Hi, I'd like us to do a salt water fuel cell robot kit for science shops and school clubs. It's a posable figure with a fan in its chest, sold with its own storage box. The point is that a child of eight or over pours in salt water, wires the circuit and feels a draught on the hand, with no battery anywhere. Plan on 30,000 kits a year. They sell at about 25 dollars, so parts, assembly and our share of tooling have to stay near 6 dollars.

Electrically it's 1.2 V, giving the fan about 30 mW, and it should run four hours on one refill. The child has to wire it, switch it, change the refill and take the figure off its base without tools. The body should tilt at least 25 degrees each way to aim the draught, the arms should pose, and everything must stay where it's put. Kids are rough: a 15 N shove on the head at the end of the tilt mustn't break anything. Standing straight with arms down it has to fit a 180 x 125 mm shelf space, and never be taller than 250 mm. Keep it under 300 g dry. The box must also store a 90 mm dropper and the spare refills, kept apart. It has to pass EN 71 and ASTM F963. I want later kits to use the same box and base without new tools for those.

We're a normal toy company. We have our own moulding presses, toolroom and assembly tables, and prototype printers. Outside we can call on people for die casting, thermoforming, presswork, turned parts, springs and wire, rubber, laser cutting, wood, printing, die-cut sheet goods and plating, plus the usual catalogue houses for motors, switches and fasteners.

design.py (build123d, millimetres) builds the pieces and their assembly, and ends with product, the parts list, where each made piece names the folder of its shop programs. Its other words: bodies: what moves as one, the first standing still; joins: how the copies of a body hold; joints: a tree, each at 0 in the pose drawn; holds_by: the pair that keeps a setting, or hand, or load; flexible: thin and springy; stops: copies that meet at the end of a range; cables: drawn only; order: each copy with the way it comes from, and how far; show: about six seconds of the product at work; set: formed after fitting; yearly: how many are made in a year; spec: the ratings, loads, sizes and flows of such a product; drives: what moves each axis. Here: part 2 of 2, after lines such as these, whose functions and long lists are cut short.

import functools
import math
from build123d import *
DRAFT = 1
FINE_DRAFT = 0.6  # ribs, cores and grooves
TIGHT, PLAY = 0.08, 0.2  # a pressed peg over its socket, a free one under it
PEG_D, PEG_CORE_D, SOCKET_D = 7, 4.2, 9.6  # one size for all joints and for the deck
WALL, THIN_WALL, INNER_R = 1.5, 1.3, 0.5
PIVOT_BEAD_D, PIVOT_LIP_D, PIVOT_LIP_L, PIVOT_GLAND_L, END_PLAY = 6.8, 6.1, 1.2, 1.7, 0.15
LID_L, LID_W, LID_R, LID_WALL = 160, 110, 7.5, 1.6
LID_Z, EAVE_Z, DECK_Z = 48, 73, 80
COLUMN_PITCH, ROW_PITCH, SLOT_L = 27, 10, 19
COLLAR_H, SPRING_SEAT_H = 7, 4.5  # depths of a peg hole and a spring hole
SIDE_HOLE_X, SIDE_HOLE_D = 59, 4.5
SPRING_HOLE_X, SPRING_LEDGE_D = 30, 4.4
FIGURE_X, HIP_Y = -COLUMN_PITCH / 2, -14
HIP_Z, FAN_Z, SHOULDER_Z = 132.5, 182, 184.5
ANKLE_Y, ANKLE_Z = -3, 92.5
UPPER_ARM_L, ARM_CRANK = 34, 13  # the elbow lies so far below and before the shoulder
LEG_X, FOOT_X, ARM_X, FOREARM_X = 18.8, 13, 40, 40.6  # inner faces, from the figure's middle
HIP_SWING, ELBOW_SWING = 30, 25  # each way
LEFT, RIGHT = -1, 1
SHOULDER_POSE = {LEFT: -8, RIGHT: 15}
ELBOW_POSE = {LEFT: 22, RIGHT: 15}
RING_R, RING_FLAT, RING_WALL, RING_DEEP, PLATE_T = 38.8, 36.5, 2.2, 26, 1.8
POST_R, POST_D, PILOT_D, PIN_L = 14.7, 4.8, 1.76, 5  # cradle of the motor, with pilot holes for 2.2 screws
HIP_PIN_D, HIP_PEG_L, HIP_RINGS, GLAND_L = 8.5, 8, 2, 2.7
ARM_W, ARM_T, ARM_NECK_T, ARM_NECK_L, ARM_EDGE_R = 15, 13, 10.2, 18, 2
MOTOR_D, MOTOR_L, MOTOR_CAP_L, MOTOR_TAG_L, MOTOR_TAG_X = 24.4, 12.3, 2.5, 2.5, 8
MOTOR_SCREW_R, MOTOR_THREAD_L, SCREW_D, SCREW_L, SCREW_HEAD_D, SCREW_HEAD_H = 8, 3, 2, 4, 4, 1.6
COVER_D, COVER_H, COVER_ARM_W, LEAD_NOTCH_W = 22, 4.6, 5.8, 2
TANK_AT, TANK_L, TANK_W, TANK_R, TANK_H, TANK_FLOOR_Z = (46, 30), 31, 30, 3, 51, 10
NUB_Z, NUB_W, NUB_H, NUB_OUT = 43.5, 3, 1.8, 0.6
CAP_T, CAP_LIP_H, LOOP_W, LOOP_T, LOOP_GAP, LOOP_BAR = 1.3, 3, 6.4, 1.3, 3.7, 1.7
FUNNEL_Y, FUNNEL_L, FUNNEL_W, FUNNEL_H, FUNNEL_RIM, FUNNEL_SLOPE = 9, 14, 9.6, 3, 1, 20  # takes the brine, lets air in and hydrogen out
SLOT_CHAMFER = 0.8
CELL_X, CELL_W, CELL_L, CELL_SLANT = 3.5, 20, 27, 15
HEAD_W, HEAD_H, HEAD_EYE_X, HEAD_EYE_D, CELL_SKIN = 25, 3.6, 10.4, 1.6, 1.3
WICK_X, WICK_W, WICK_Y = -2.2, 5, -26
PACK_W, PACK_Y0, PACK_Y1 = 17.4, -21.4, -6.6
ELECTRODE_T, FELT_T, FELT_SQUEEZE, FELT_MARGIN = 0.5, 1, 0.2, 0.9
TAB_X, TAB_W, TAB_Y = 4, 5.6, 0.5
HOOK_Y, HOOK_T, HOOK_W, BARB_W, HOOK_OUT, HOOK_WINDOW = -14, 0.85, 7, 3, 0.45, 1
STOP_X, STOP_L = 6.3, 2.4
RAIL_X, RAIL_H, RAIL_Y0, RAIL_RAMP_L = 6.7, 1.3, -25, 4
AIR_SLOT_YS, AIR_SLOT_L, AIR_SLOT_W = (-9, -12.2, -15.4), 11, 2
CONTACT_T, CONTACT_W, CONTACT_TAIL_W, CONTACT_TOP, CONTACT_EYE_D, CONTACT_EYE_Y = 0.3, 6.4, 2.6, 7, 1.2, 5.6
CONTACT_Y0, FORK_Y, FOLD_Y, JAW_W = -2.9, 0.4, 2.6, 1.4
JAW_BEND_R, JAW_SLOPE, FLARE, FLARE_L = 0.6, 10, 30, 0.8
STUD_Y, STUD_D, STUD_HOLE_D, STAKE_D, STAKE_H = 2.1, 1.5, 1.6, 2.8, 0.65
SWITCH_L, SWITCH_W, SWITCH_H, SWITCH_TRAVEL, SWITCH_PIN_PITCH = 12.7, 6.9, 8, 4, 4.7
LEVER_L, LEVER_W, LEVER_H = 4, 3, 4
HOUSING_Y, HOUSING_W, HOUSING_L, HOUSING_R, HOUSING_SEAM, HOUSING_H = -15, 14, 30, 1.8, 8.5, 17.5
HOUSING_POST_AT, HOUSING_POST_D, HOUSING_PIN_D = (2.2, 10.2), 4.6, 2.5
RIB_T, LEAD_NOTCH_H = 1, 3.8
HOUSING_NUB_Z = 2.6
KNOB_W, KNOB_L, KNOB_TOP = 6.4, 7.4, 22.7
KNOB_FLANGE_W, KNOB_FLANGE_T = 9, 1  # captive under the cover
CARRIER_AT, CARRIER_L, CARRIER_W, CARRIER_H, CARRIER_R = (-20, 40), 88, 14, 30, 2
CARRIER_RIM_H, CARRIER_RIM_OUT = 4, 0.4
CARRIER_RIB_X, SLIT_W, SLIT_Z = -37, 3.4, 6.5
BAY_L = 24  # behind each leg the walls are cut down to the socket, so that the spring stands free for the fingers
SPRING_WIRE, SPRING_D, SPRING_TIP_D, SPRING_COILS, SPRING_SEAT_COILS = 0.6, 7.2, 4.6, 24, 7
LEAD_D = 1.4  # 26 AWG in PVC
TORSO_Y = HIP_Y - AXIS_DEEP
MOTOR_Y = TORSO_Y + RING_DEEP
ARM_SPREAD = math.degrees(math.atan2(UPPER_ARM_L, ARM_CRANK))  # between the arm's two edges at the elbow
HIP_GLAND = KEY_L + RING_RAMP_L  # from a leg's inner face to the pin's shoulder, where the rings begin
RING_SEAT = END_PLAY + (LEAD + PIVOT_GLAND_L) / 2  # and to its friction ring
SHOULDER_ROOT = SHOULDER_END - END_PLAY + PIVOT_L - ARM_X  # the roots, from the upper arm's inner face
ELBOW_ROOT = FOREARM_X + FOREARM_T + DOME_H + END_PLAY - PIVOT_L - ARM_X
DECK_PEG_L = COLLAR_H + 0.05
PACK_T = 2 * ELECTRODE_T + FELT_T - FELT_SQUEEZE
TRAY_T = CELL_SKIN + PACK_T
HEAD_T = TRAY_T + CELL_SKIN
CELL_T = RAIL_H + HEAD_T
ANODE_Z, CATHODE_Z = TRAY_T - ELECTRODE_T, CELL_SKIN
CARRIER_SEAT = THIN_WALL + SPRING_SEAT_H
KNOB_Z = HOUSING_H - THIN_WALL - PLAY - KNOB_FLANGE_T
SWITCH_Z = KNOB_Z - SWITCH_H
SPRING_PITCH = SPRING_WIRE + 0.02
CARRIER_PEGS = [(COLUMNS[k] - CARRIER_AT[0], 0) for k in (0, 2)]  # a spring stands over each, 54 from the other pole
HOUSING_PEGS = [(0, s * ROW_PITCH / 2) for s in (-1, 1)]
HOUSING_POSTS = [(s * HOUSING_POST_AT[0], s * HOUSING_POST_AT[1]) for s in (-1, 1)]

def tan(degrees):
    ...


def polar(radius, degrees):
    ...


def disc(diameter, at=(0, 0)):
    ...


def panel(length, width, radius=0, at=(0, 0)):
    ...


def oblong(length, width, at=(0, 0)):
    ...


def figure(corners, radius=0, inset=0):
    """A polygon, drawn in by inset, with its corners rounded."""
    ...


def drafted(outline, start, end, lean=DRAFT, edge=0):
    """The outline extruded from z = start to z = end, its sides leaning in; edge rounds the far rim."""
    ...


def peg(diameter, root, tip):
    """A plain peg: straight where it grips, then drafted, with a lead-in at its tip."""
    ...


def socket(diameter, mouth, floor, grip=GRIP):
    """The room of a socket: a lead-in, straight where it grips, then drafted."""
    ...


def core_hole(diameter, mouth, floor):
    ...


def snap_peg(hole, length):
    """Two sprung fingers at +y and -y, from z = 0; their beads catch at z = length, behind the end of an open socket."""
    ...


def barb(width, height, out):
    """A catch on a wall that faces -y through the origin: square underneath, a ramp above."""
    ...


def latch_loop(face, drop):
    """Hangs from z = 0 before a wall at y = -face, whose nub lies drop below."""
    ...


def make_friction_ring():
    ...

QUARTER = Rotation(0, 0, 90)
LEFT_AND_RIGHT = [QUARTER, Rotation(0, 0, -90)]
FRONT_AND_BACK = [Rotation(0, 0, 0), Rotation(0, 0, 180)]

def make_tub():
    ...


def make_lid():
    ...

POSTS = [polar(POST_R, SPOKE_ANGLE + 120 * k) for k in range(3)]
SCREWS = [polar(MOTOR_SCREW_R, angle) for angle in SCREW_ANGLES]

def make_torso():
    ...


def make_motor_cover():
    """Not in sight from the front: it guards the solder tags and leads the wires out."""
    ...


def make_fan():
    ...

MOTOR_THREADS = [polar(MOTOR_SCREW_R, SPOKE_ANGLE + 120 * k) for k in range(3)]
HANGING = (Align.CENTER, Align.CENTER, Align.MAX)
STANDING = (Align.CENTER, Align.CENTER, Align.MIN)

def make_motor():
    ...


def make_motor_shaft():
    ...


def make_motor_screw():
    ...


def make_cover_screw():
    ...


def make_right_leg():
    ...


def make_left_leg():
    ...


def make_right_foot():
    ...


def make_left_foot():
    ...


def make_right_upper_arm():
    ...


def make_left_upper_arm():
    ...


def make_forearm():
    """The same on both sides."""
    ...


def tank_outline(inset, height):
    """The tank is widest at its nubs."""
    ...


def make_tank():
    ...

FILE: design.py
def make_tank_cap():
    """Its origin is on the tank's rim."""
    with BuildPart() as cap:
        add(drafted(panel(TANK_L, TANK_W - 0.4, TANK_R), 0, CAP_T, 3))
        with Locations(*FRONT_AND_BACK):
            add(latch_loop(TANK_W / 2, TANK_H - NUB_Z))
        with BuildPart():  # lips in the tank's mouth
            add(drafted(tank_outline(WALL - 0.15, TANK_H), 0, -CAP_LIP_H, 2))
            add(drafted(panel(TANK_L - 2 * WALL - 2.4, TANK_W - 2 * WALL - 2.4, 0.5), -CAP_LIP_H, 0), mode=Mode.SUBTRACT)
            add(drafted(panel(2 * TANK_L, TANK_W / 2), -CAP_LIP_H, 0), mode=Mode.SUBTRACT)
        with Locations((CELL_X - CAP_T * tan(CELL_SLANT) / 2, 0)):
            with GridLocations(0, CELL_T + 0.25 + THIN_WALL, 1, 2):  # guides of the cassette
                add(drafted(panel(CELL_W - 6, THIN_WALL), 0, -CAP_LIP_H))
            slot_l, slot_w = CELL_W + CAP_T * tan(CELL_SLANT) + 0.3, CELL_T + 0.3
            add(drafted(panel(slot_l, slot_w), CAP_T, 0), mode=Mode.SUBTRACT)
            add(drafted(panel(slot_l + 2 * SLOT_CHAMFER, slot_w + 2 * SLOT_CHAMFER), CAP_T, 0, 45), mode=Mode.SUBTRACT)
        with Locations((CELL_X, FUNNEL_Y)):  # behind the cassette, whose back shields the contacts
            add(drafted(oblong(FUNNEL_L, FUNNEL_W), CAP_T, CAP_T + FUNNEL_H))
            add(drafted(oblong(FUNNEL_L - 2 * FUNNEL_RIM, FUNNEL_W - 2 * FUNNEL_RIM), CAP_T + FUNNEL_H, 0, FUNNEL_SLOPE), mode=Mode.SUBTRACT)
    return cap.part


def slanted(corners):
    return [(x + y * tan(CELL_SLANT), y) for x, y in corners]


def strip(width, low, high, x=0, radius=0):
    """A band that runs along the cassette's slant."""
    return figure(slanted([(x - width / 2, low), (x + width / 2, low), (x + width / 2, high), (x - width / 2, high)]), radius)


def pack_outline(inset):
    return strip(PACK_W - 2 * inset, PACK_Y0 + inset, PACK_Y1 - inset, radius=0.8)


def cassette_outline():
    half, notch = CELL_W / 2, WICK_W / 2 + 0.4
    body = [(-half, 0), (-half, -CELL_L), (WICK_X - notch, -CELL_L), (WICK_X - notch, 3.4 - CELL_L), (WICK_X + notch, 3.4 - CELL_L), (WICK_X + notch, -CELL_L), (half - 5, -CELL_L), (half, 4.2 - CELL_L), (half, 0)]
    with BuildSketch() as outline:
        Polygon(*slanted(body), (HEAD_W / 2, 0), (HEAD_W / 2, HEAD_H), (-HEAD_W / 2, HEAD_H), (-HEAD_W / 2, 0), align=None)
        fillet([v for v in outline.vertices() if abs(v.Y) > 1], 1)
    return outline.sketch


def air_slots():
    with BuildSketch() as slots:
        with Locations(*slanted([(0, y) for y in AIR_SLOT_YS])):
            SlotOverall(AIR_SLOT_L, AIR_SLOT_W)
    return slots.sketch


def tab_outline(side):
    return strip(TAB_W, PACK_Y1 - 3, TAB_Y, side * TAB_X, 0.8)


def jaw_length():
    """Of a jaw's straight part, from its fold down to where it just reaches the electrode's tab."""
    slope = math.radians(JAW_SLOPE)
    return (JAW_BEND_R * (1 + math.cos(slope)) - (JAW_BEND_R + CONTACT_T) * (1 - math.cos(slope)) - ELECTRODE_T) / math.sin(slope)


BITE_Y = FOLD_Y - jaw_length() * math.cos(math.radians(JAW_SLOPE)) - (2 * JAW_BEND_R + CONTACT_T) * math.sin(math.radians(JAW_SLOPE))  # where the jaws press
CONTACTS = [Location((side * TAB_X + BITE_Y * tan(CELL_SLANT), 0, level - CONTACT_T)) for side, level in ((LEFT, ANODE_Z), (RIGHT, CATHODE_Z))]
STUDS = [place * Location((0, STUD_Y, 0)) for place in CONTACTS]
HOOKS = [Location(slanted([(side * CELL_W / 2, HOOK_Y)])[0], 90 + side * 90 - CELL_SLANT) for side in (LEFT, RIGHT)]  # on the edges, x inward


def stake():
    """A stud of the tray, as it is melted down over its contact."""
    with BuildPart() as stud:
        Cylinder(STUD_HOLE_D / 2, CONTACT_T, align=STANDING)
        add(drafted(disc(STAKE_D), CONTACT_T, CONTACT_T + STAKE_H, 0, 0.4))
    return stud.part


def make_cell_tray():
    """x across, y up from the cap, z toward the front. The electrodes slide up their grooves into the contacts in its head."""
    cathode_w, foot = PACK_W - 2 * FELT_MARGIN, -CELL_L - 1
    with BuildPart() as tray:
        add(drafted(cassette_outline(), 0, HEAD_T, FINE_DRAFT))
        with BuildPart(mode=Mode.SUBTRACT):
            add(drafted(strip(2 * CELL_W, foot, PACK_Y1), HEAD_T, TRAY_T - END_PLAY, 0))  # the clamp, with room to press it past its catch
            add(drafted(strip(PACK_W, foot, PACK_Y1), TRAY_T, CATHODE_Z + ELECTRODE_T, 0))  # felt and anode
            add(drafted(strip(cathode_w, foot, PACK_Y1), TRAY_T, CATHODE_Z, 0))  # the cathode
            add(drafted(strip(2 * CELL_W, foot, PACK_Y0 - RIB_T), TRAY_T, CATHODE_Z, 0))  # the open foot
            add(drafted(strip(cathode_w, PACK_Y1 - PLAY / 2, CONTACT_Y0), HEAD_T, 0, FINE_DRAFT))  # the tabs cross this window in the open: no brine creeps up to the contacts
            extrude(air_slots(), CELL_SKIN)
            with Locations(*HOOKS):  # the edges and side walls give way to the hooks
                add(drafted(panel(2 * HOOK_T + PLAY, HOOK_W + PLAY), TRAY_T, 0, 0))
                add(drafted(panel(2 * CELL_SKIN + 1, HOOK_W + PLAY), TRAY_T, CATHODE_Z + ELECTRODE_T, 0))
            for place in CONTACTS:  # a pocket for each, with a wall between the poles
                pocket = panel(CONTACT_W + 2 * PLAY, HEAD_H - CONTACT_Y0 + 1, 0, (place.position.X, (HEAD_H + CONTACT_Y0) / 2))
                add(drafted(pocket, HEAD_T, place.position.Z, FINE_DRAFT))
        with Locations(*STUDS):
            add(stake())
        with Locations((0, HEAD_H / 2)), GridLocations(2 * HEAD_EYE_X, 0, 2, 1):
            add(core_hole(HEAD_EYE_D, HEAD_T, CELL_SKIN), mode=Mode.SUBTRACT)
        with BuildPart():  # rails on the back lead it into the cap and keep the barbs clear
            with BuildSketch(Plane.YZ):
                Polygon((RAIL_Y0, 0), (RAIL_Y0 + RAIL_RAMP_L, -RAIL_H), (HEAD_H - 1, -RAIL_H), (HEAD_H - 1, 0), align=None)
            extrude(amount=CELL_W, both=True)
            with BuildSketch():
                add([strip(RIB_T, foot, HEAD_H, side * RAIL_X) for side in (LEFT, RIGHT)])
            extrude(amount=-RAIL_H, mode=Mode.INTERSECT)
    return tray.part


def hook_window():
    """The way by which the mould reaches a barb, through the clamp."""
    return drafted(panel(HOOK_WINDOW, BARB_W + PLAY, 0, (HOOK_T + HOOK_WINDOW / 2 - 0.05, 0)), HEAD_T, 0, FINE_DRAFT)


def make_cell_clamp():
    """Drawn with its barbs bearing on the tray's back; it only squeezes the felt. A thumbnail behind either hook frees it, for a new anode and felt."""
    tip = PLAY / 2 - RAIL_H
    with BuildPart() as clamp:
        with BuildSketch(Plane.XY.offset(TRAY_T)):
            add(cassette_outline())
            add(strip(2 * CELL_W, -CELL_L - 1, PACK_Y1 - PLAY), mode=Mode.INTERSECT)
            add(air_slots(), mode=Mode.SUBTRACT)
        extrude(amount=CELL_SKIN)
        with BuildSketch(Plane.XY.offset(TRAY_T)):  # two stops under the pack: it shuts only when the anode is pushed home
            add([strip(STOP_L, PACK_Y0 - RIB_T, PACK_Y0, side * STOP_X) for side in (LEFT, RIGHT)])
        extrude(amount=PLAY - PACK_T)
        with BuildPart(mode=Mode.PRIVATE) as hook:
            add(drafted(panel(HOOK_T, HOOK_W, 0, (HOOK_T / 2, 0)), TRAY_T, tip, FINE_DRAFT))
            with BuildSketch(Plane.XZ):
                Polygon((HOOK_T / 2, TRAY_T), (HOOK_T / 2, tip), (HOOK_T - 0.1, tip), (HOOK_T + HOOK_OUT, -PLAY), (HOOK_T + HOOK_OUT, 0), (HOOK_T, 0), (HOOK_T, TRAY_T), align=None)
            extrude(amount=BARB_W / 2, both=True)
        with Locations(*HOOKS):
            add(hook.part)
            add(hook_window(), mode=Mode.SUBTRACT)
    return clamp.part


def make_anode():
    with BuildPart() as anode:
        with BuildSketch():
            add([pack_outline(0.2), tab_outline(LEFT)])
        extrude(amount=ELECTRODE_T)
    return anode.part


def separator_outline():
    with BuildSketch() as outline:
        add([pack_outline(0.1), strip(WICK_W, WICK_Y, PACK_Y0 + 3, WICK_X, 0.8)])
    return outline.sketch


def make_separator():
    with BuildPart() as felt:
        extrude(separator_outline(), FELT_T)
    return felt.part


def make_air_cathode():
    with BuildPart() as cathode:
        with BuildSketch():
            add([pack_outline(FELT_MARGIN + 0.15), tab_outline(RIGHT)])
        extrude(amount=ELECTRODE_T)
    return cathode.part


def contact_outline(jaw_end):
    """The flat part: a pad with three prongs. The middle one is staked and takes the lead; the outer two run to jaw_end."""
    slot_w = (CONTACT_W - CONTACT_TAIL_W) / 2 - JAW_W
    with BuildSketch() as outline:
        add(panel(CONTACT_W, jaw_end - CONTACT_Y0, 0, (0, (jaw_end + CONTACT_Y0) / 2)))
        with Locations(*[(side * (CONTACT_TAIL_W + slot_w) / 2, FORK_Y + jaw_end) for side in (LEFT, RIGHT)]):
            SlotOverall(2 * jaw_end, slot_w, rotation=90, mode=Mode.SUBTRACT)
        add(panel(CONTACT_TAIL_W, CONTACT_TOP, 0.5, (0, CONTACT_TOP / 2)))
        add([disc(STUD_HOLE_D, (0, STUD_Y)), disc(CONTACT_EYE_D, (0, CONTACT_EYE_Y))], mode=Mode.SUBTRACT)
    return outline.sketch


def make_cell_contact():
    """A clip: its pad lies on z = 0, and two jaws fold back over it, flared to take the electrode's tab."""
    r, t = JAW_BEND_R, CONTACT_T
    with BuildPart() as jaw:
        with BuildSketch(Plane.YZ):
            with BuildLine():  # the middle of the strip
                fold = JernArc((FOLD_Y, t / 2), (1, 0), r + t / 2, 180 + JAW_SLOPE)
                leaf = PolarLine(fold @ 1, jaw_length(), direction=fold % 1)
                bite = JernArc(leaf @ 1, leaf % 1, r + t / 2, -JAW_SLOPE - FLARE)
                PolarLine(bite @ 1, FLARE_L, direction=bite % 1)
            trace(line_width=t)
        extrude(amount=JAW_W / 2, both=True)
    with BuildPart() as contact:
        extrude(contact_outline(FOLD_Y), t)
        with GridLocations(CONTACT_W - JAW_W, 0, 2, 1):
            add(jaw.part)
    return contact.part


# Switch and terminals


def make_switch_body():
    with BuildPart() as body:
        Box(SWITCH_L - 0.4, SWITCH_W - 0.4, SWITCH_H, align=STANDING)  # base
        with Locations((0, 0, SWITCH_H)):
            Box(SWITCH_L, SWITCH_W, SWITCH_H - 0.8, align=HANGING)  # steel frame folded round it
            Box(LEVER_L + SWITCH_TRAVEL + 0.2, LEVER_W + 0.2, 2, mode=Mode.SUBTRACT)
        with GridLocations(SWITCH_PIN_PITCH, 0, 3, 1):
            Box(1.2, 0.4, 3.2, align=HANGING)  # solder pins
    return body.part


def make_switch_lever():
    """Drawn at the -x end of its travel."""
    with BuildPart() as lever:
        with Locations((-SWITCH_TRAVEL / 2, 0, SWITCH_H + LEVER_H)):
            Box(LEVER_L, LEVER_W, LEVER_H + 0.95, align=HANGING)
    return lever.part


def housing_outline(inset):
    return panel(HOUSING_W - 2 * inset, HOUSING_L - 2 * inset, HOUSING_R - inset)


def make_switch_base():
    with BuildPart() as base:
        add([drafted(housing_outline(0), HOUSING_NUB_Z, end) for end in (0, HOUSING_SEAM)])
        add(drafted(housing_outline(THIN_WALL), HOUSING_SEAM, THIN_WALL), mode=Mode.SUBTRACT)
        with GridLocations(SWITCH_W - 0.4 - RIB_T, 0, 2, 1):  # rails under the switch
            add(drafted(panel(RIB_T + 0.15, SWITCH_L - 0.7), 1, SWITCH_Z, FINE_DRAFT))
        with GridLocations(SWITCH_W + 3, SWITCH_L - 4, 2, 2):  # cheeks beside it
            add(drafted(panel(3, RIB_T + 0.2), 1, HOUSING_SEAM, FINE_DRAFT))
        with Locations(*HOUSING_POSTS):
            add(drafted(disc(HOUSING_POST_D + 0.15), 1, HOUSING_SEAM, FINE_DRAFT))
            add(socket(HOUSING_PIN_D, HOUSING_SEAM, THIN_WALL), mode=Mode.SUBTRACT)
        with Locations(*LEFT_AND_RIGHT), Locations((0, -HOUSING_W / 2, HOUSING_NUB_Z)):
            add(barb(NUB_W, NUB_H, NUB_OUT))
        with Locations(*HOUSING_PEGS), Locations(QUARTER):
            add(snap_peg(SIDE_HOLE_D, -DECK_PEG_L))
    return base.part


def make_switch_cover():
    """Its origin is on the seam."""
    height = HOUSING_H - HOUSING_SEAM
    with BuildPart() as cover:
        add(drafted(housing_outline(PLAY), 0, height, edge=0.8))
        with Locations(*LEFT_AND_RIGHT):
            add(latch_loop(HOUSING_W / 2, HOUSING_SEAM - HOUSING_NUB_Z))
        with BuildPart(mode=Mode.SUBTRACT):
            add(drafted(housing_outline(THIN_WALL + 0.1), 0, height - THIN_WALL))
            with GridLocations(0, SWITCH_L + PLAY + RIB_T, 1, 2):  # ribs at the switch's ends take the finger's push
                add(drafted(panel(2 * HOUSING_W, RIB_T + 0.1), height, height - 5.5, FINE_DRAFT), mode=Mode.SUBTRACT)
        with Locations(*HOUSING_POSTS):
            add(drafted(disc(HOUSING_PIN_D + 0.8), height - 1, 0, FINE_DRAFT))
            add(peg(HOUSING_PIN_D - PLAY, 0, 0.5 - PIN_L))
        add(drafted(panel(KNOB_W + 2 * PLAY, KNOB_L + SWITCH_TRAVEL + 1, 0.5), height, height - THIN_WALL), mode=Mode.SUBTRACT)
        with GridLocations(0, HOUSING_L, 1, 2):  # the leads' notches
            add(drafted(panel(LEAD_NOTCH_W + 0.2, 2 * THIN_WALL + 1.4), 0, LEAD_NOTCH_H, 3), mode=Mode.SUBTRACT)
    return cover.part


def make_switch_knob():
    height = KNOB_TOP - KNOB_Z
    with BuildPart() as knob:
        add(drafted(panel(KNOB_FLANGE_W, KNOB_L, 1), 0, KNOB_FLANGE_T))
        add(drafted(panel(KNOB_W, KNOB_L - 0.2, 1), 0.5, height, 2, 0.6))
        add(drafted(panel(LEVER_W + 1.5 * PLAY, LEVER_L + 1.5 * PLAY), 0, LEVER_H, FINE_DRAFT), mode=Mode.SUBTRACT)
        add(drafted(panel(LEVER_W, LEVER_L - 1), LEVER_H, height - THIN_WALL, FINE_DRAFT), mode=Mode.SUBTRACT)
        with GridLocations(0, 1.8, 1, 3):  # grip
            add(drafted(panel(KNOB_W - 2.2, 1), height, height + 0.35, 20))
    return knob.part


def carrier_form(inset):
    return drafted(panel(CARRIER_L - 2 * inset, CARRIER_W - 2 * inset, CARRIER_R + 0.5 - inset), CARRIER_H, inset, edge=INNER_R)


def carrier_openings():
    """The way of a lead through the left end, and the bays of the springs."""
    mouth = SLIT_W + 2 * (CARRIER_H - SLIT_Z) * tan(DRAFT)
    slit = drafted(panel(2 * THIN_WALL + 3, mouth, 0, (1 - CARRIER_L / 2, 0)), CARRIER_H, SLIT_Z)
    return [slit, *[drafted(panel(BAY_L, CARRIER_W + 3, 0, at), CARRIER_H, CARRIER_SEAT) for at in CARRIER_PEGS]]


def make_terminal_carrier():
    with BuildPart() as carrier:
        add(carrier_form(0))
        add(drafted(panel(CARRIER_L + 2 * CARRIER_RIM_OUT, CARRIER_W + 2 * CARRIER_RIM_OUT, CARRIER_R + 1), CARRIER_H, CARRIER_H - CARRIER_RIM_H))
        with BuildPart(mode=Mode.SUBTRACT):
            add(carrier_form(THIN_WALL))
            with Locations(*CARRIER_PEGS):
                add(drafted(panel(SOCKET_D - 0.2, 2 * CARRIER_W), 0, CARRIER_SEAT), mode=Mode.SUBTRACT)
            with Locations((CARRIER_RIB_X, 0)), GridLocations(0, CARRIER_W, 1, 2):
                add(drafted(panel(RIB_T + 0.6, 6.5), 0, CARRIER_H - 2, FINE_DRAFT), mode=Mode.SUBTRACT)
        add(carrier_openings(), mode=Mode.SUBTRACT)
        with Locations(*CARRIER_PEGS):
            add(socket(PEG_D, CARRIER_SEAT, THIN_WALL), mode=Mode.SUBTRACT)
            add(snap_peg(PEG_D, -DECK_PEG_L))
    return carrier.part


def coil_radius(coil):
    """Of the wire's middle: even in the socket, tapering above it."""
    taper = max(coil - SPRING_SEAT_COILS, 0) / (SPRING_COILS - SPRING_SEAT_COILS)
    return (SPRING_D + (SPRING_TIP_D - SPRING_D) * taper - SPRING_WIRE) / 2


def make_spring_terminal():
    """Bent aside, its coils open and pinch a bare wire. Twisted into its socket, it winds down by 0.2 and grips."""
    # wound with initial tension, coil on coil; drawn with a hair between them
    def on_wire(coil):
        return (*polar(coil_radius(coil), 360 * coil), SPRING_WIRE / 2 + coil * SPRING_PITCH)

    with BuildPart() as spring:
        with BuildLine() as wire:
            Spline([on_wire(hour / 12) for hour in range(12 * SPRING_COILS + 1)])
        with BuildSketch(Plane(wire.line @ 0, z_dir=wire.line % 0)):
            Circle(SPRING_WIRE / 2)
        sweep(is_frenet=True)
    return spring.part


# Where the pieces go


def outward(side, inner_face):
    """The frame of a limb: z away from the figure's middle."""
    return Plane((side * inner_face, 0, 0), x_dir=(0, side, 0), z_dir=(side, 0, 0)).location


def shoulder(side):
    return Location((FIGURE_X, HIP_Y, SHOULDER_Z), (-SHOULDER_POSE[side], 0, 0))


def elbow(side):
    return shoulder(side) * Location((0, -ARM_CRANK, -UPPER_ARM_L), (ARM_SPREAD / 2 - 90 - ELBOW_POSE[side], 0, 0))


def facing_back(y, z):
    return Plane((FIGURE_X, y, z), x_dir=(-1, 0, 0), z_dir=(0, 1, 0)).location


HIP = Location((FIGURE_X, HIP_Y, HIP_Z))
ANKLE = Location((FIGURE_X, ANKLE_Y, ANKLE_Z))
MOTOR = Location((FIGURE_X, MOTOR_Y, FAN_Z), (90, 0, 0))
TANK = Location((*TANK_AT, DECK_Z))
CELL = TANK * Location((CELL_X, CELL_T / 2 - RAIL_H, TANK_H + CAP_T), (90, 0, 0))
HOUSING = Location((SIDE_HOLE_X, HOUSING_Y, DECK_Z))
SWITCH = HOUSING * Location((0, 0, SWITCH_Z), (0, 0, 90))
CARRIER = Location((*CARRIER_AT, DECK_Z))
TERMINALS = [Location((SPRING_HOLE_X, -4 * ROW_PITCH, DECK_Z - SPRING_SEAT_H)), *[CARRIER * Location((x, y, THIN_WALL)) for x, y in CARRIER_PEGS]]
RINGS = [
    *[HIP * outward(side, LEG_X + HIP_GLAND + (k + 0.5) * GLAND_L / HIP_RINGS) for side in (LEFT, RIGHT) for k in range(HIP_RINGS)],
    *[shoulder(side) * outward(side, ARM_X + SHOULDER_ROOT - RING_SEAT) for side in (LEFT, RIGHT)],
    *[elbow(side) * outward(side, ARM_X + ELBOW_ROOT + RING_SEAT) for side in (LEFT, RIGHT)],
]

if __name__ == "__main__":
    forearm, ring = make_forearm(), make_friction_ring()
    screw, cover_screw = make_motor_screw(), make_cover_screw()
    contact, spring = make_cell_contact(), make_spring_terminal()
    assembly = Compound(children=[
        Location() * make_tub(),  # Tub-1
        Location() * make_lid(),  # Lid-1
        ANKLE * outward(LEFT, FOOT_X) * make_left_foot(),  # Left foot-1
        ANKLE * outward(RIGHT, FOOT_X) * make_right_foot(),  # Right foot-1
        HIP * outward(LEFT, LEG_X) * make_left_leg(),  # Left leg-1
        HIP * outward(RIGHT, LEG_X) * make_right_leg(),  # Right leg-1
        facing_back(TORSO_Y, FAN_Z) * make_torso(),  # Torso-1
        MOTOR * make_motor(),  # Motor-1
        MOTOR * make_motor_shaft(),  # Motor shaft-1
        *[MOTOR * Location((x, y, PLATE_T)) * screw for x, y in SCREWS],  # Motor screw
        facing_back(MOTOR_Y + MOTOR_L, FAN_Z) * make_motor_cover(),  # Motor cover-1
        *[facing_back(MOTOR_Y + MOTOR_L, FAN_Z) * Location((x, y, WALL)) * cover_screw for x, y in POSTS[1:]],  # Cover screw
        MOTOR * make_fan(),  # Fan-1
        shoulder(LEFT) * outward(LEFT, ARM_X) * make_left_upper_arm(),  # Left upper arm-1
        shoulder(RIGHT) * outward(RIGHT, ARM_X) * make_right_upper_arm(),  # Right upper arm-1
        *[elbow(side) * outward(side, FOREARM_X) * forearm for side in (LEFT, RIGHT)],  # Forearm
        *[place * ring for place in RINGS],  # Friction ring
        TANK * make_tank(),  # Tank-1
        TANK * Location((0, 0, TANK_H)) * make_tank_cap(),  # Tank cap-1
        CELL * make_cell_tray(),  # Cell tray-1
        CELL * Location((0, 0, CATHODE_Z)) * make_air_cathode(),  # Air cathode-1
        CELL * Location((0, 0, CATHODE_Z + ELECTRODE_T - FELT_SQUEEZE / 2)) * make_separator(),  # Separator-1
        CELL * Location((0, 0, ANODE_Z)) * make_anode(),  # Anode-1
        *[CELL * place * contact for place in CONTACTS],  # Cell contact
        CELL * make_cell_clamp(),  # Cell clamp-1
        HOUSING * make_switch_base(),  # Switch base-1
        SWITCH * make_switch_body(),  # Switch body-1
        SWITCH * make_switch_lever(),  # Switch lever-1
        HOUSING * Location((0, 0, HOUSING_SEAM)) * make_switch_cover(),  # Switch cover-1
        HOUSING * Location((0, -SWITCH_TRAVEL / 2, KNOB_Z)) * make_switch_knob(),  # Switch knob-1
        CARRIER * make_terminal_carrier(),  # Terminal carrier-1
        *[place * spring for place in TERMINALS],  # Spring terminal
    ])


def spot(place, x=0, y=0, z=0):
    return [round(v, 2) for v in (place * Location((x, y, z))).position]


def pinch(spring, heading, coil):
    """Where a bare end lies between a free coil and the next, on the side that heads so many degrees from +x."""
    wound = coil + heading / 360
    return spot(spring, *polar(coil_radius(wound), heading), SPRING_WIRE / 2 + (wound + 0.5) * SPRING_PITCH)


def lead(colour, *runs):
    """A lead through the points of each run: (body, point, point, ...)."""
    points = [(run[0], Vector(p)) for run in runs for p in run[1:]]
    ways = [(points[min(k + 1, len(points) - 1)][1] - points[max(k - 1, 0)][1]).normalized() for k in range(len(points))]
    return {"d": LEAD_D, "finish": f"{colour} plastic", "through": [[body, list(p), [round(v, 3) for v in way]] for (body, p), way in zip(points, ways)]}


def moulded(folder, finish, material="ABS"):
    return {"folder": folder, "material": material, "finish": finish}


def rings(*numbers):
    return [f"Friction ring-{n}" for n in numbers]


def put(*copies, way=(0, 0, 1), travel=30):
    return {"put": list(copies), "from": list(way), "travel": travel}


AMBER, ORANGE = "#fbaa0a translucent plastic", "#fb8408 translucent plastic"
BLUE, CLEAR = "#30d8ff clear plastic", "clear"
FRONT, BACK, TO_LEFT, TO_RIGHT = (0, -1, 0), (0, 1, 0), (-1, 0, 0), (1, 0, 0)
MOTOR_NAME = "solar DC motor 300, 0.4 to 3 V, 2600 rpm at 1.2 V, 80 mA"
SWITCH_NAME = "slide switch SPDT, 12.7 x 6.9, 4 mm travel, lever 4"
ANODE_EYE, CATHODE_EYE = (spot(CELL * place, 0, CONTACT_EYE_Y, CONTACT_T / 2) for place in CONTACTS)
MINUS_TAG, PLUS_TAG = (spot(MOTOR, s * MOTOR_TAG_X, 0, -MOTOR_L - MOTOR_TAG_L * 0.6) for s in (-1, 1))
FRONT_PIN, MIDDLE_PIN = (spot(SWITCH, x, 0, -2) for x in (-SWITCH_PIN_PITCH, 0))
DECK_SPRING, LEFT_SPRING, RIGHT_SPRING = TERMINALS
LOW_COIL, HIGH_COIL = SPRING_SEAT_COILS + 4, SPRING_SEAT_COILS + 8  # the coils that take the leads stand 3 and 5.5 above the socket
DOWN_THE_SLANT = (-tan(CELL_SLANT), 0, -1)

product = {
    "name": "Salt water fuel cell fan robot kit",
    "yearly": 30000,
    "pieces": {
        "Tub": moulded("tub", "#3d78ff translucent plastic", "PP"),
        "Lid": moulded("lid", "#262236 plastic"),
        "Left foot": moulded("left_foot", ORANGE),
        "Right foot": moulded("right_foot", ORANGE),
        "Left leg": moulded("left_leg", ORANGE),
        "Right leg": moulded("right_leg", ORANGE),
        "Torso": moulded("torso", AMBER),
        "Motor cover": moulded("motor_cover", ORANGE),
        "Fan": moulded("fan", "#8fbfff clear plastic", "PP"),
        "Left upper arm": moulded("left_upper_arm", ORANGE),
        "Right upper arm": moulded("right_upper_arm", ORANGE),
        "Forearm": moulded("forearm", ORANGE),
        "Friction ring": {"bought": "ORING 7x1", "material": "silicone", "finish": "clear"},
        "Motor": {"bought": MOTOR_NAME, "material": "steel", "finish": "zinc steel", "grams": 21.6,
                  "threads": [{"male": False, "d": SCREW_D, "pitch": 0.4, "from": [x, y, 0], "to": [x, y, -MOTOR_THREAD_L]} for x, y in MOTOR_THREADS]},
        "Motor shaft": {"bought": MOTOR_NAME, "material": "steel", "finish": "steel", "grams": 0.24},
        "Motor screw": {"bought": "ISO7045 M2x4"},  # with a locking patch on the thread
        "Cover screw": {"bought": "TAPPING 2.2x6.5"},
        "Tank": moulded("tank", BLUE),
        "Tank cap": moulded("tank_cap", BLUE),
        "Cell tray": {**moulded("cell_tray", "#1080f0 clear plastic"), "set": True},
        "Cell clamp": moulded("cell_clamp", "#1080f0 clear plastic", "PP"),
        # One electrode of the cell, with a single tab; the felt keeps it 0.8 from the anode
        "Air cathode": {"bought": "air cathode 0.5 mm, carbon and PTFE on nickel mesh, for a 1.2 V magnesium and air fuel cell", "material": "nickel", "finish": "black plastic", "grams": 0.2},
        "Separator": {"folder": "separator", "material": "felt", "finish": "white felt"},
        "Anode": {"bought": "magnesium AZ31 anode plate 0.5 mm with tab, refill for salt water toys", "material": "aluminium", "finish": "aluminium", "grams": 0.24},
        "Cell contact": {"folder": "cell_contact", "material": "phosphor bronze", "finish": "nickel", "flexible": True},
        "Switch base": moulded("switch_base", CLEAR),
        "Switch cover": moulded("switch_cover", CLEAR),
        "Switch knob": moulded("switch_knob", CLEAR),
        "Switch body": {"bought": SWITCH_NAME, "material": "zinc steel", "finish": "zinc steel", "grams": 1.54},
        "Switch lever": {"bought": SWITCH_NAME, "material": "pom", "finish": "dark grey plastic", "grams": 0.3},
        "Terminal carrier": moulded("terminal_carrier", CLEAR),
        "Spring terminal": {"folder": "spring_terminal", "material": "stainless spring steel 301", "finish": "stainless steel", "flexible": True},
    },
    "bodies": {
        "base": ["Tub-1", "Lid-1"],
        "torso": ["Torso-1", "Motor-1", "Motor screw-1", "Motor screw-2", "Motor cover-1", "Cover screw-1", "Cover screw-2", *rings(1, 2, 3, 4)],
        "fan": ["Fan-1", "Motor shaft-1"],
        "left arm": ["Left upper arm-1", *rings(5, 7)],
        "right arm": ["Right upper arm-1", *rings(6, 8)],
        "left forearm": ["Forearm-1"],
        "right forearm": ["Forearm-2"],
        "slider": ["Switch lever-1", "Switch knob-1"],
    },

    "joins": [
        ["Lid-1", "Tub-1", "snap"],
        ["Left foot-1", "Lid-1", "snap"],
        ["Right foot-1", "Lid-1", "snap"],
        ["Left foot-1", "Left leg-1", "press"],  # the foot's notch takes the torque
        ["Right foot-1", "Right leg-1", "press"],
        ["Fan-1", "Motor shaft-1", "press"],
        ["Left upper arm-1", "Torso-1", "snap"],
        ["Right upper arm-1", "Torso-1", "snap"],
        ["Forearm-1", "Left upper arm-1", "snap"],
        ["Forearm-2", "Right upper arm-1", "snap"],
        ["Tank-1", "Lid-1", "snap"],
        ["Tank cap-1", "Tank-1", "snap"],
        ["Cell tray-1", "Cell contact-1", "stake"],
        ["Cell tray-1", "Cell contact-2", "stake"],
        ["Cell clamp-1", "Cell tray-1", "snap"],
        ["Cell tray-1", "Tank cap-1", "rests"],
        ["Switch base-1", "Lid-1", "snap"],
        ["Switch cover-1", "Switch base-1", "snap"],
        ["Terminal carrier-1", "Lid-1", "snap"],
        ["Spring terminal-1", "Lid-1", "press"],
        ["Spring terminal-2", "Terminal carrier-1", "press"],
        ["Spring terminal-3", "Terminal carrier-1", "press"],
    ],
    "joints": [
        {"name": "hips", "type": "hinge", "on": "base", "moves": "torso", "at": spot(HIP), "axis": [1, 0, 0], "range": [-HIP_SWING, HIP_SWING], "holds_by": [*rings(3), "Right leg-1"]},
        {"name": "fan", "type": "hinge", "on": "torso", "moves": "fan", "at": spot(MOTOR), "axis": [0, 1, 0]},  # clockwise from the front, it blows forward
        {"name": "left shoulder", "type": "hinge", "on": "torso", "moves": "left arm", "at": spot(shoulder(LEFT), -ARM_X), "axis": [-1, 0, 0], "holds_by": [*rings(5), "Torso-1"]},
        {"name": "right shoulder", "type": "hinge", "on": "torso", "moves": "right arm", "at": spot(shoulder(RIGHT), ARM_X), "axis": [-1, 0, 0], "holds_by": [*rings(6), "Torso-1"]},
        {"name": "left elbow", "type": "hinge", "on": "left arm", "moves": "left forearm", "at": spot(elbow(LEFT), -ARM_X - ARM_T), "axis": [-1, 0, 0],
         "range": [-ELBOW_SWING - ELBOW_POSE[LEFT], ELBOW_SWING - ELBOW_POSE[LEFT]], "holds_by": [*rings(7), "Forearm-1"]},
        {"name": "right elbow", "type": "hinge", "on": "right arm", "moves": "right forearm", "at": spot(elbow(RIGHT), ARM_X + ARM_T), "axis": [-1, 0, 0],
         "range": [-ELBOW_SWING - ELBOW_POSE[RIGHT], ELBOW_SWING - ELBOW_POSE[RIGHT]], "holds_by": [*rings(8), "Forearm-2"]},
        {"name": "switch", "type": "slide", "on": "base", "moves": "slider", "at": spot(SWITCH, z=SWITCH_H), "axis": [0, 1, 0], "range": [0, SWITCH_TRAVEL], "holds_by": ["Switch lever-1", "Switch body-1"]},
    ],
    "stops": [
        *[{"joint": "hips", "at": s * HIP_SWING, "between": ["Torso-1", "Right leg-1"]} for s in (-1, 1)],  # and the left leg alike
        *[{"joint": "left elbow", "at": s * ELBOW_SWING - ELBOW_POSE[LEFT], "between": ["Forearm-1", "Left upper arm-1"]} for s in (-1, 1)],
        *[{"joint": "right elbow", "at": s * ELBOW_SWING - ELBOW_POSE[RIGHT], "between": ["Forearm-2", "Right upper arm-1"]} for s in (-1, 1)],
    ],
    # Direct drive, 4.2 mN m an ampere, through 3.5 ohms of motor and 3.3 of cell: it stalls at 0.18 A. The fan asks 0.02 mN m and 25 mA.
    "drives": [{"joint": "fan", "by": ["Motor-1", "Motor shaft-1"], "rated": 0.00012, "peak": 0.0006, "speed": 13000}],
    # One rail: the magnesium and air cell, 1.2 V, 0.3 A at most. It feeds the fan motor through the slide switch, which is also the stop.
    # There is no driver, brake, encoder or sensor. The leads (26 AWG, 2 A) follow in the order of the loop.
    # A knot behind its notch relieves each lead at the motor and the switch; the knots are left out
    "cables": [
        # cathode (+) to the carrier's right spring
        lead("#c8173c", ("base", CATHODE_EYE, (52, 30.5, 143), (42, 33, 146), (33, 34, 146), (25, 37, 141), (24, 39, 128), (27, 40, 108), (25.5, 40, 96), (21, 40, 91.8), pinch(RIGHT_SPRING, 0, HIGH_COIL))),
        # that spring, with its slack laid along the carrier, to the switch's middle pin
        lead("#c8173c", ("base", pinch(RIGHT_SPRING, 180, LOW_COIL), (2, 40, 88), (-14, 40, 87.5), (-28.5, 40, 88), (-33, 35.5, 89), (-28.5, 31, 90), (-21, 29.5, 91), (-16, 29, 90.5), (-9, 29, 94.5), (0, 28, 96), (20, 24, 98), (27, 16, 101), (33, 12, 102.5), (43, 11, 104), (52, 9, 106), (57, 7, 103), (58.7, 5.5, 94), (59, 1.5, 90.3), (59, -2, 90.1), (58, -6, 88), (58.2, -10, 86.5), MIDDLE_PIN)),
        # the switch's front pin through the deck, and up through the slot behind the front spring into its free coils
        lead("#c8173c", ("base", FRONT_PIN, (59.8, -23.5, 88), (59, -27.6, 90.3), (59, -31.5, 90.4), (58.7, -35.5, 88), (60, -39, 83.5), (59.5, -40, 79), (59, -40, 72), (54, -38, 67), (39, -33, 67), (33.8, -31, 73), (33.6, -31, 80), (32.5, -33.5, 83), pinch(DECK_SPRING, 70, LOW_COIL))),
        # from those coils down the same slot, under the deck and up to the motor's plus, with a loop for the hips
        lead("#c8173c", ("base", pinch(DECK_SPRING, 85, HIGH_COIL), (31.2, -33, 85.5), (32.5, -29.3, 81), (32.6, -29, 74), (29, -26, 68), (22, -15, 67), (14, 15, 68), (12, 29, 72), (11.5, 31.7, 79), (11, 31.5, 88), (9, 29.5, 99), (5, 27, 108), (2.5, 32, 117), (3, 47, 126)),
             ("torso", (6, 52, 140), (8, 42, 154), (6, 24, 165), (4, 18, 174), (2, 17.8, 181), (-2, 17.8, FAN_Z), PLUS_TAG)),
        # the motor's minus, behind the left arm's sweep, to the carrier's left spring
        lead("black", ("torso", MINUS_TAG, (-25.5, 17.8, FAN_Z), (-31, 19.5, 180.5), (-37, 27, 177.5), (-48, 40, 177), (-58, 45, 177), (-65, 47, 171)),
             ("base", (-74, 46, 157), (-77.5, 43, 142), (-76.5, 40, 129), (-73.5, 38, 113), (-69, 38, 102), (-67.5, 40, 92), (-63, 40, 88.3), (-54, 40, 88.5), pinch(LEFT_SPRING, 180, LOW_COIL))),
        # that spring down the slot behind the left heel, under the deck, over it and up to the anode (-)
        lead("black", ("base", pinch(LEFT_SPRING, 270, HIGH_COIL), (-40.5, 33.3, 90.8), (-40.5, 31.7, 86), (-40.5, 31.7, 79), (-40, 31.5, 72), (-35, 30.5, 66), (0, 25, 64), (42, 11, 66), (47.5, 10, 73), (48, 10, 80), (47, 10, 85), (41, 11, 87), (34, 12.5, 84.5), (28.5, 13, 86), (26.5, 12, 98), (24, 15, 114), (24, 22, 139), (26, 26, 148), (32, 29, 144), (42, 30.5, 142), ANODE_EYE)),
    ],
    "order": [
        put("Tub-1"),
        {"group": "left arm", "steps": [put("Left upper arm-1"), put(*rings(5), way=TO_RIGHT), put(*rings(7), way=TO_LEFT), put("Forearm-1", way=TO_LEFT)]},
        {"group": "right arm", "steps": [put("Right upper arm-1"), put(*rings(6), way=TO_LEFT), put(*rings(8), way=TO_RIGHT), put("Forearm-2", way=TO_RIGHT)]},
        {"group": "figure", "steps": [
            put("Torso-1"),
            put("Motor-1", "Motor shaft-1", way=BACK),
            put("Motor screw-1", "Motor screw-2", way=FRONT, travel=40),
            put("Fan-1", way=FRONT, travel=40),
            put("Motor cover-1", way=BACK),
            put("Cover screw-1", "Cover screw-2", way=BACK),
            *[put(ring, way=TO_LEFT) for ring in rings(1, 2)],
            *[put(ring, way=TO_RIGHT) for ring in rings(3, 4)],
            put("Left leg-1", way=TO_LEFT),
            put("Right leg-1", way=TO_RIGHT),
            put("Left foot-1", way=TO_LEFT, travel=40),
            put("Right foot-1", way=TO_RIGHT, travel=40),
            put("@left arm", way=TO_LEFT),
            put("@right arm", way=TO_RIGHT),
        ]},
        {"group": "switch", "steps": [put("Switch base-1"), put("Switch body-1", "Switch lever-1"), put("Switch knob-1"), put("Switch cover-1")]},
        {"group": "cassette", "steps": [
            put("Cell tray-1"),
            put("Cell contact-1", "Cell contact-2", way=FRONT, travel=15),
            put("Air cathode-1", way=DOWN_THE_SLANT, travel=35),
            put("Separator-1", way=FRONT, travel=15),
            put("Anode-1", way=DOWN_THE_SLANT, travel=35),
            put("Cell clamp-1", way=FRONT, travel=15),
        ]},
        {"group": "deck", "steps": [
            put("Lid-1"),
            put("Terminal carrier-1"),
            put("Spring terminal-1", "Spring terminal-2", "Spring terminal-3", travel=40),
            put("Tank-1"),
            put("Tank cap-1"),
            put("@cassette", way=(tan(CELL_SLANT), 0, 1), travel=40),
            put("@switch"),
            put("@figure", travel=70),
        ]},
        put("@deck"),
    ],
    "show": [
        {"move": {"switch": SWITCH_TRAVEL}, "seconds": 0.3},
        {"move": {"left shoulder": 75, "right shoulder": 45, "left elbow": -40, "right elbow": -30}, "seconds": 1},
        {"move": {"switch": 0}, "seconds": 0.3},
        {"move": {"fan": 1440, "hips": -20}, "seconds": 1.5, "steady": True},
        {"move": {"fan": 2880, "hips": 15, "left shoulder": 140, "right shoulder": -10}, "seconds": 1.5, "steady": True},
        {"move": {"fan": 4320, "hips": 0, "left shoulder": 0, "right shoulder": 0, "left elbow": 0, "right elbow": 0}, "seconds": 1.5, "steady": True},
    ],
    "spec": {"size": [LID_L, LID_W, 224], "grams": 250, "volts": 1.2, "watts": 0.03, "run_hours": 4},
}
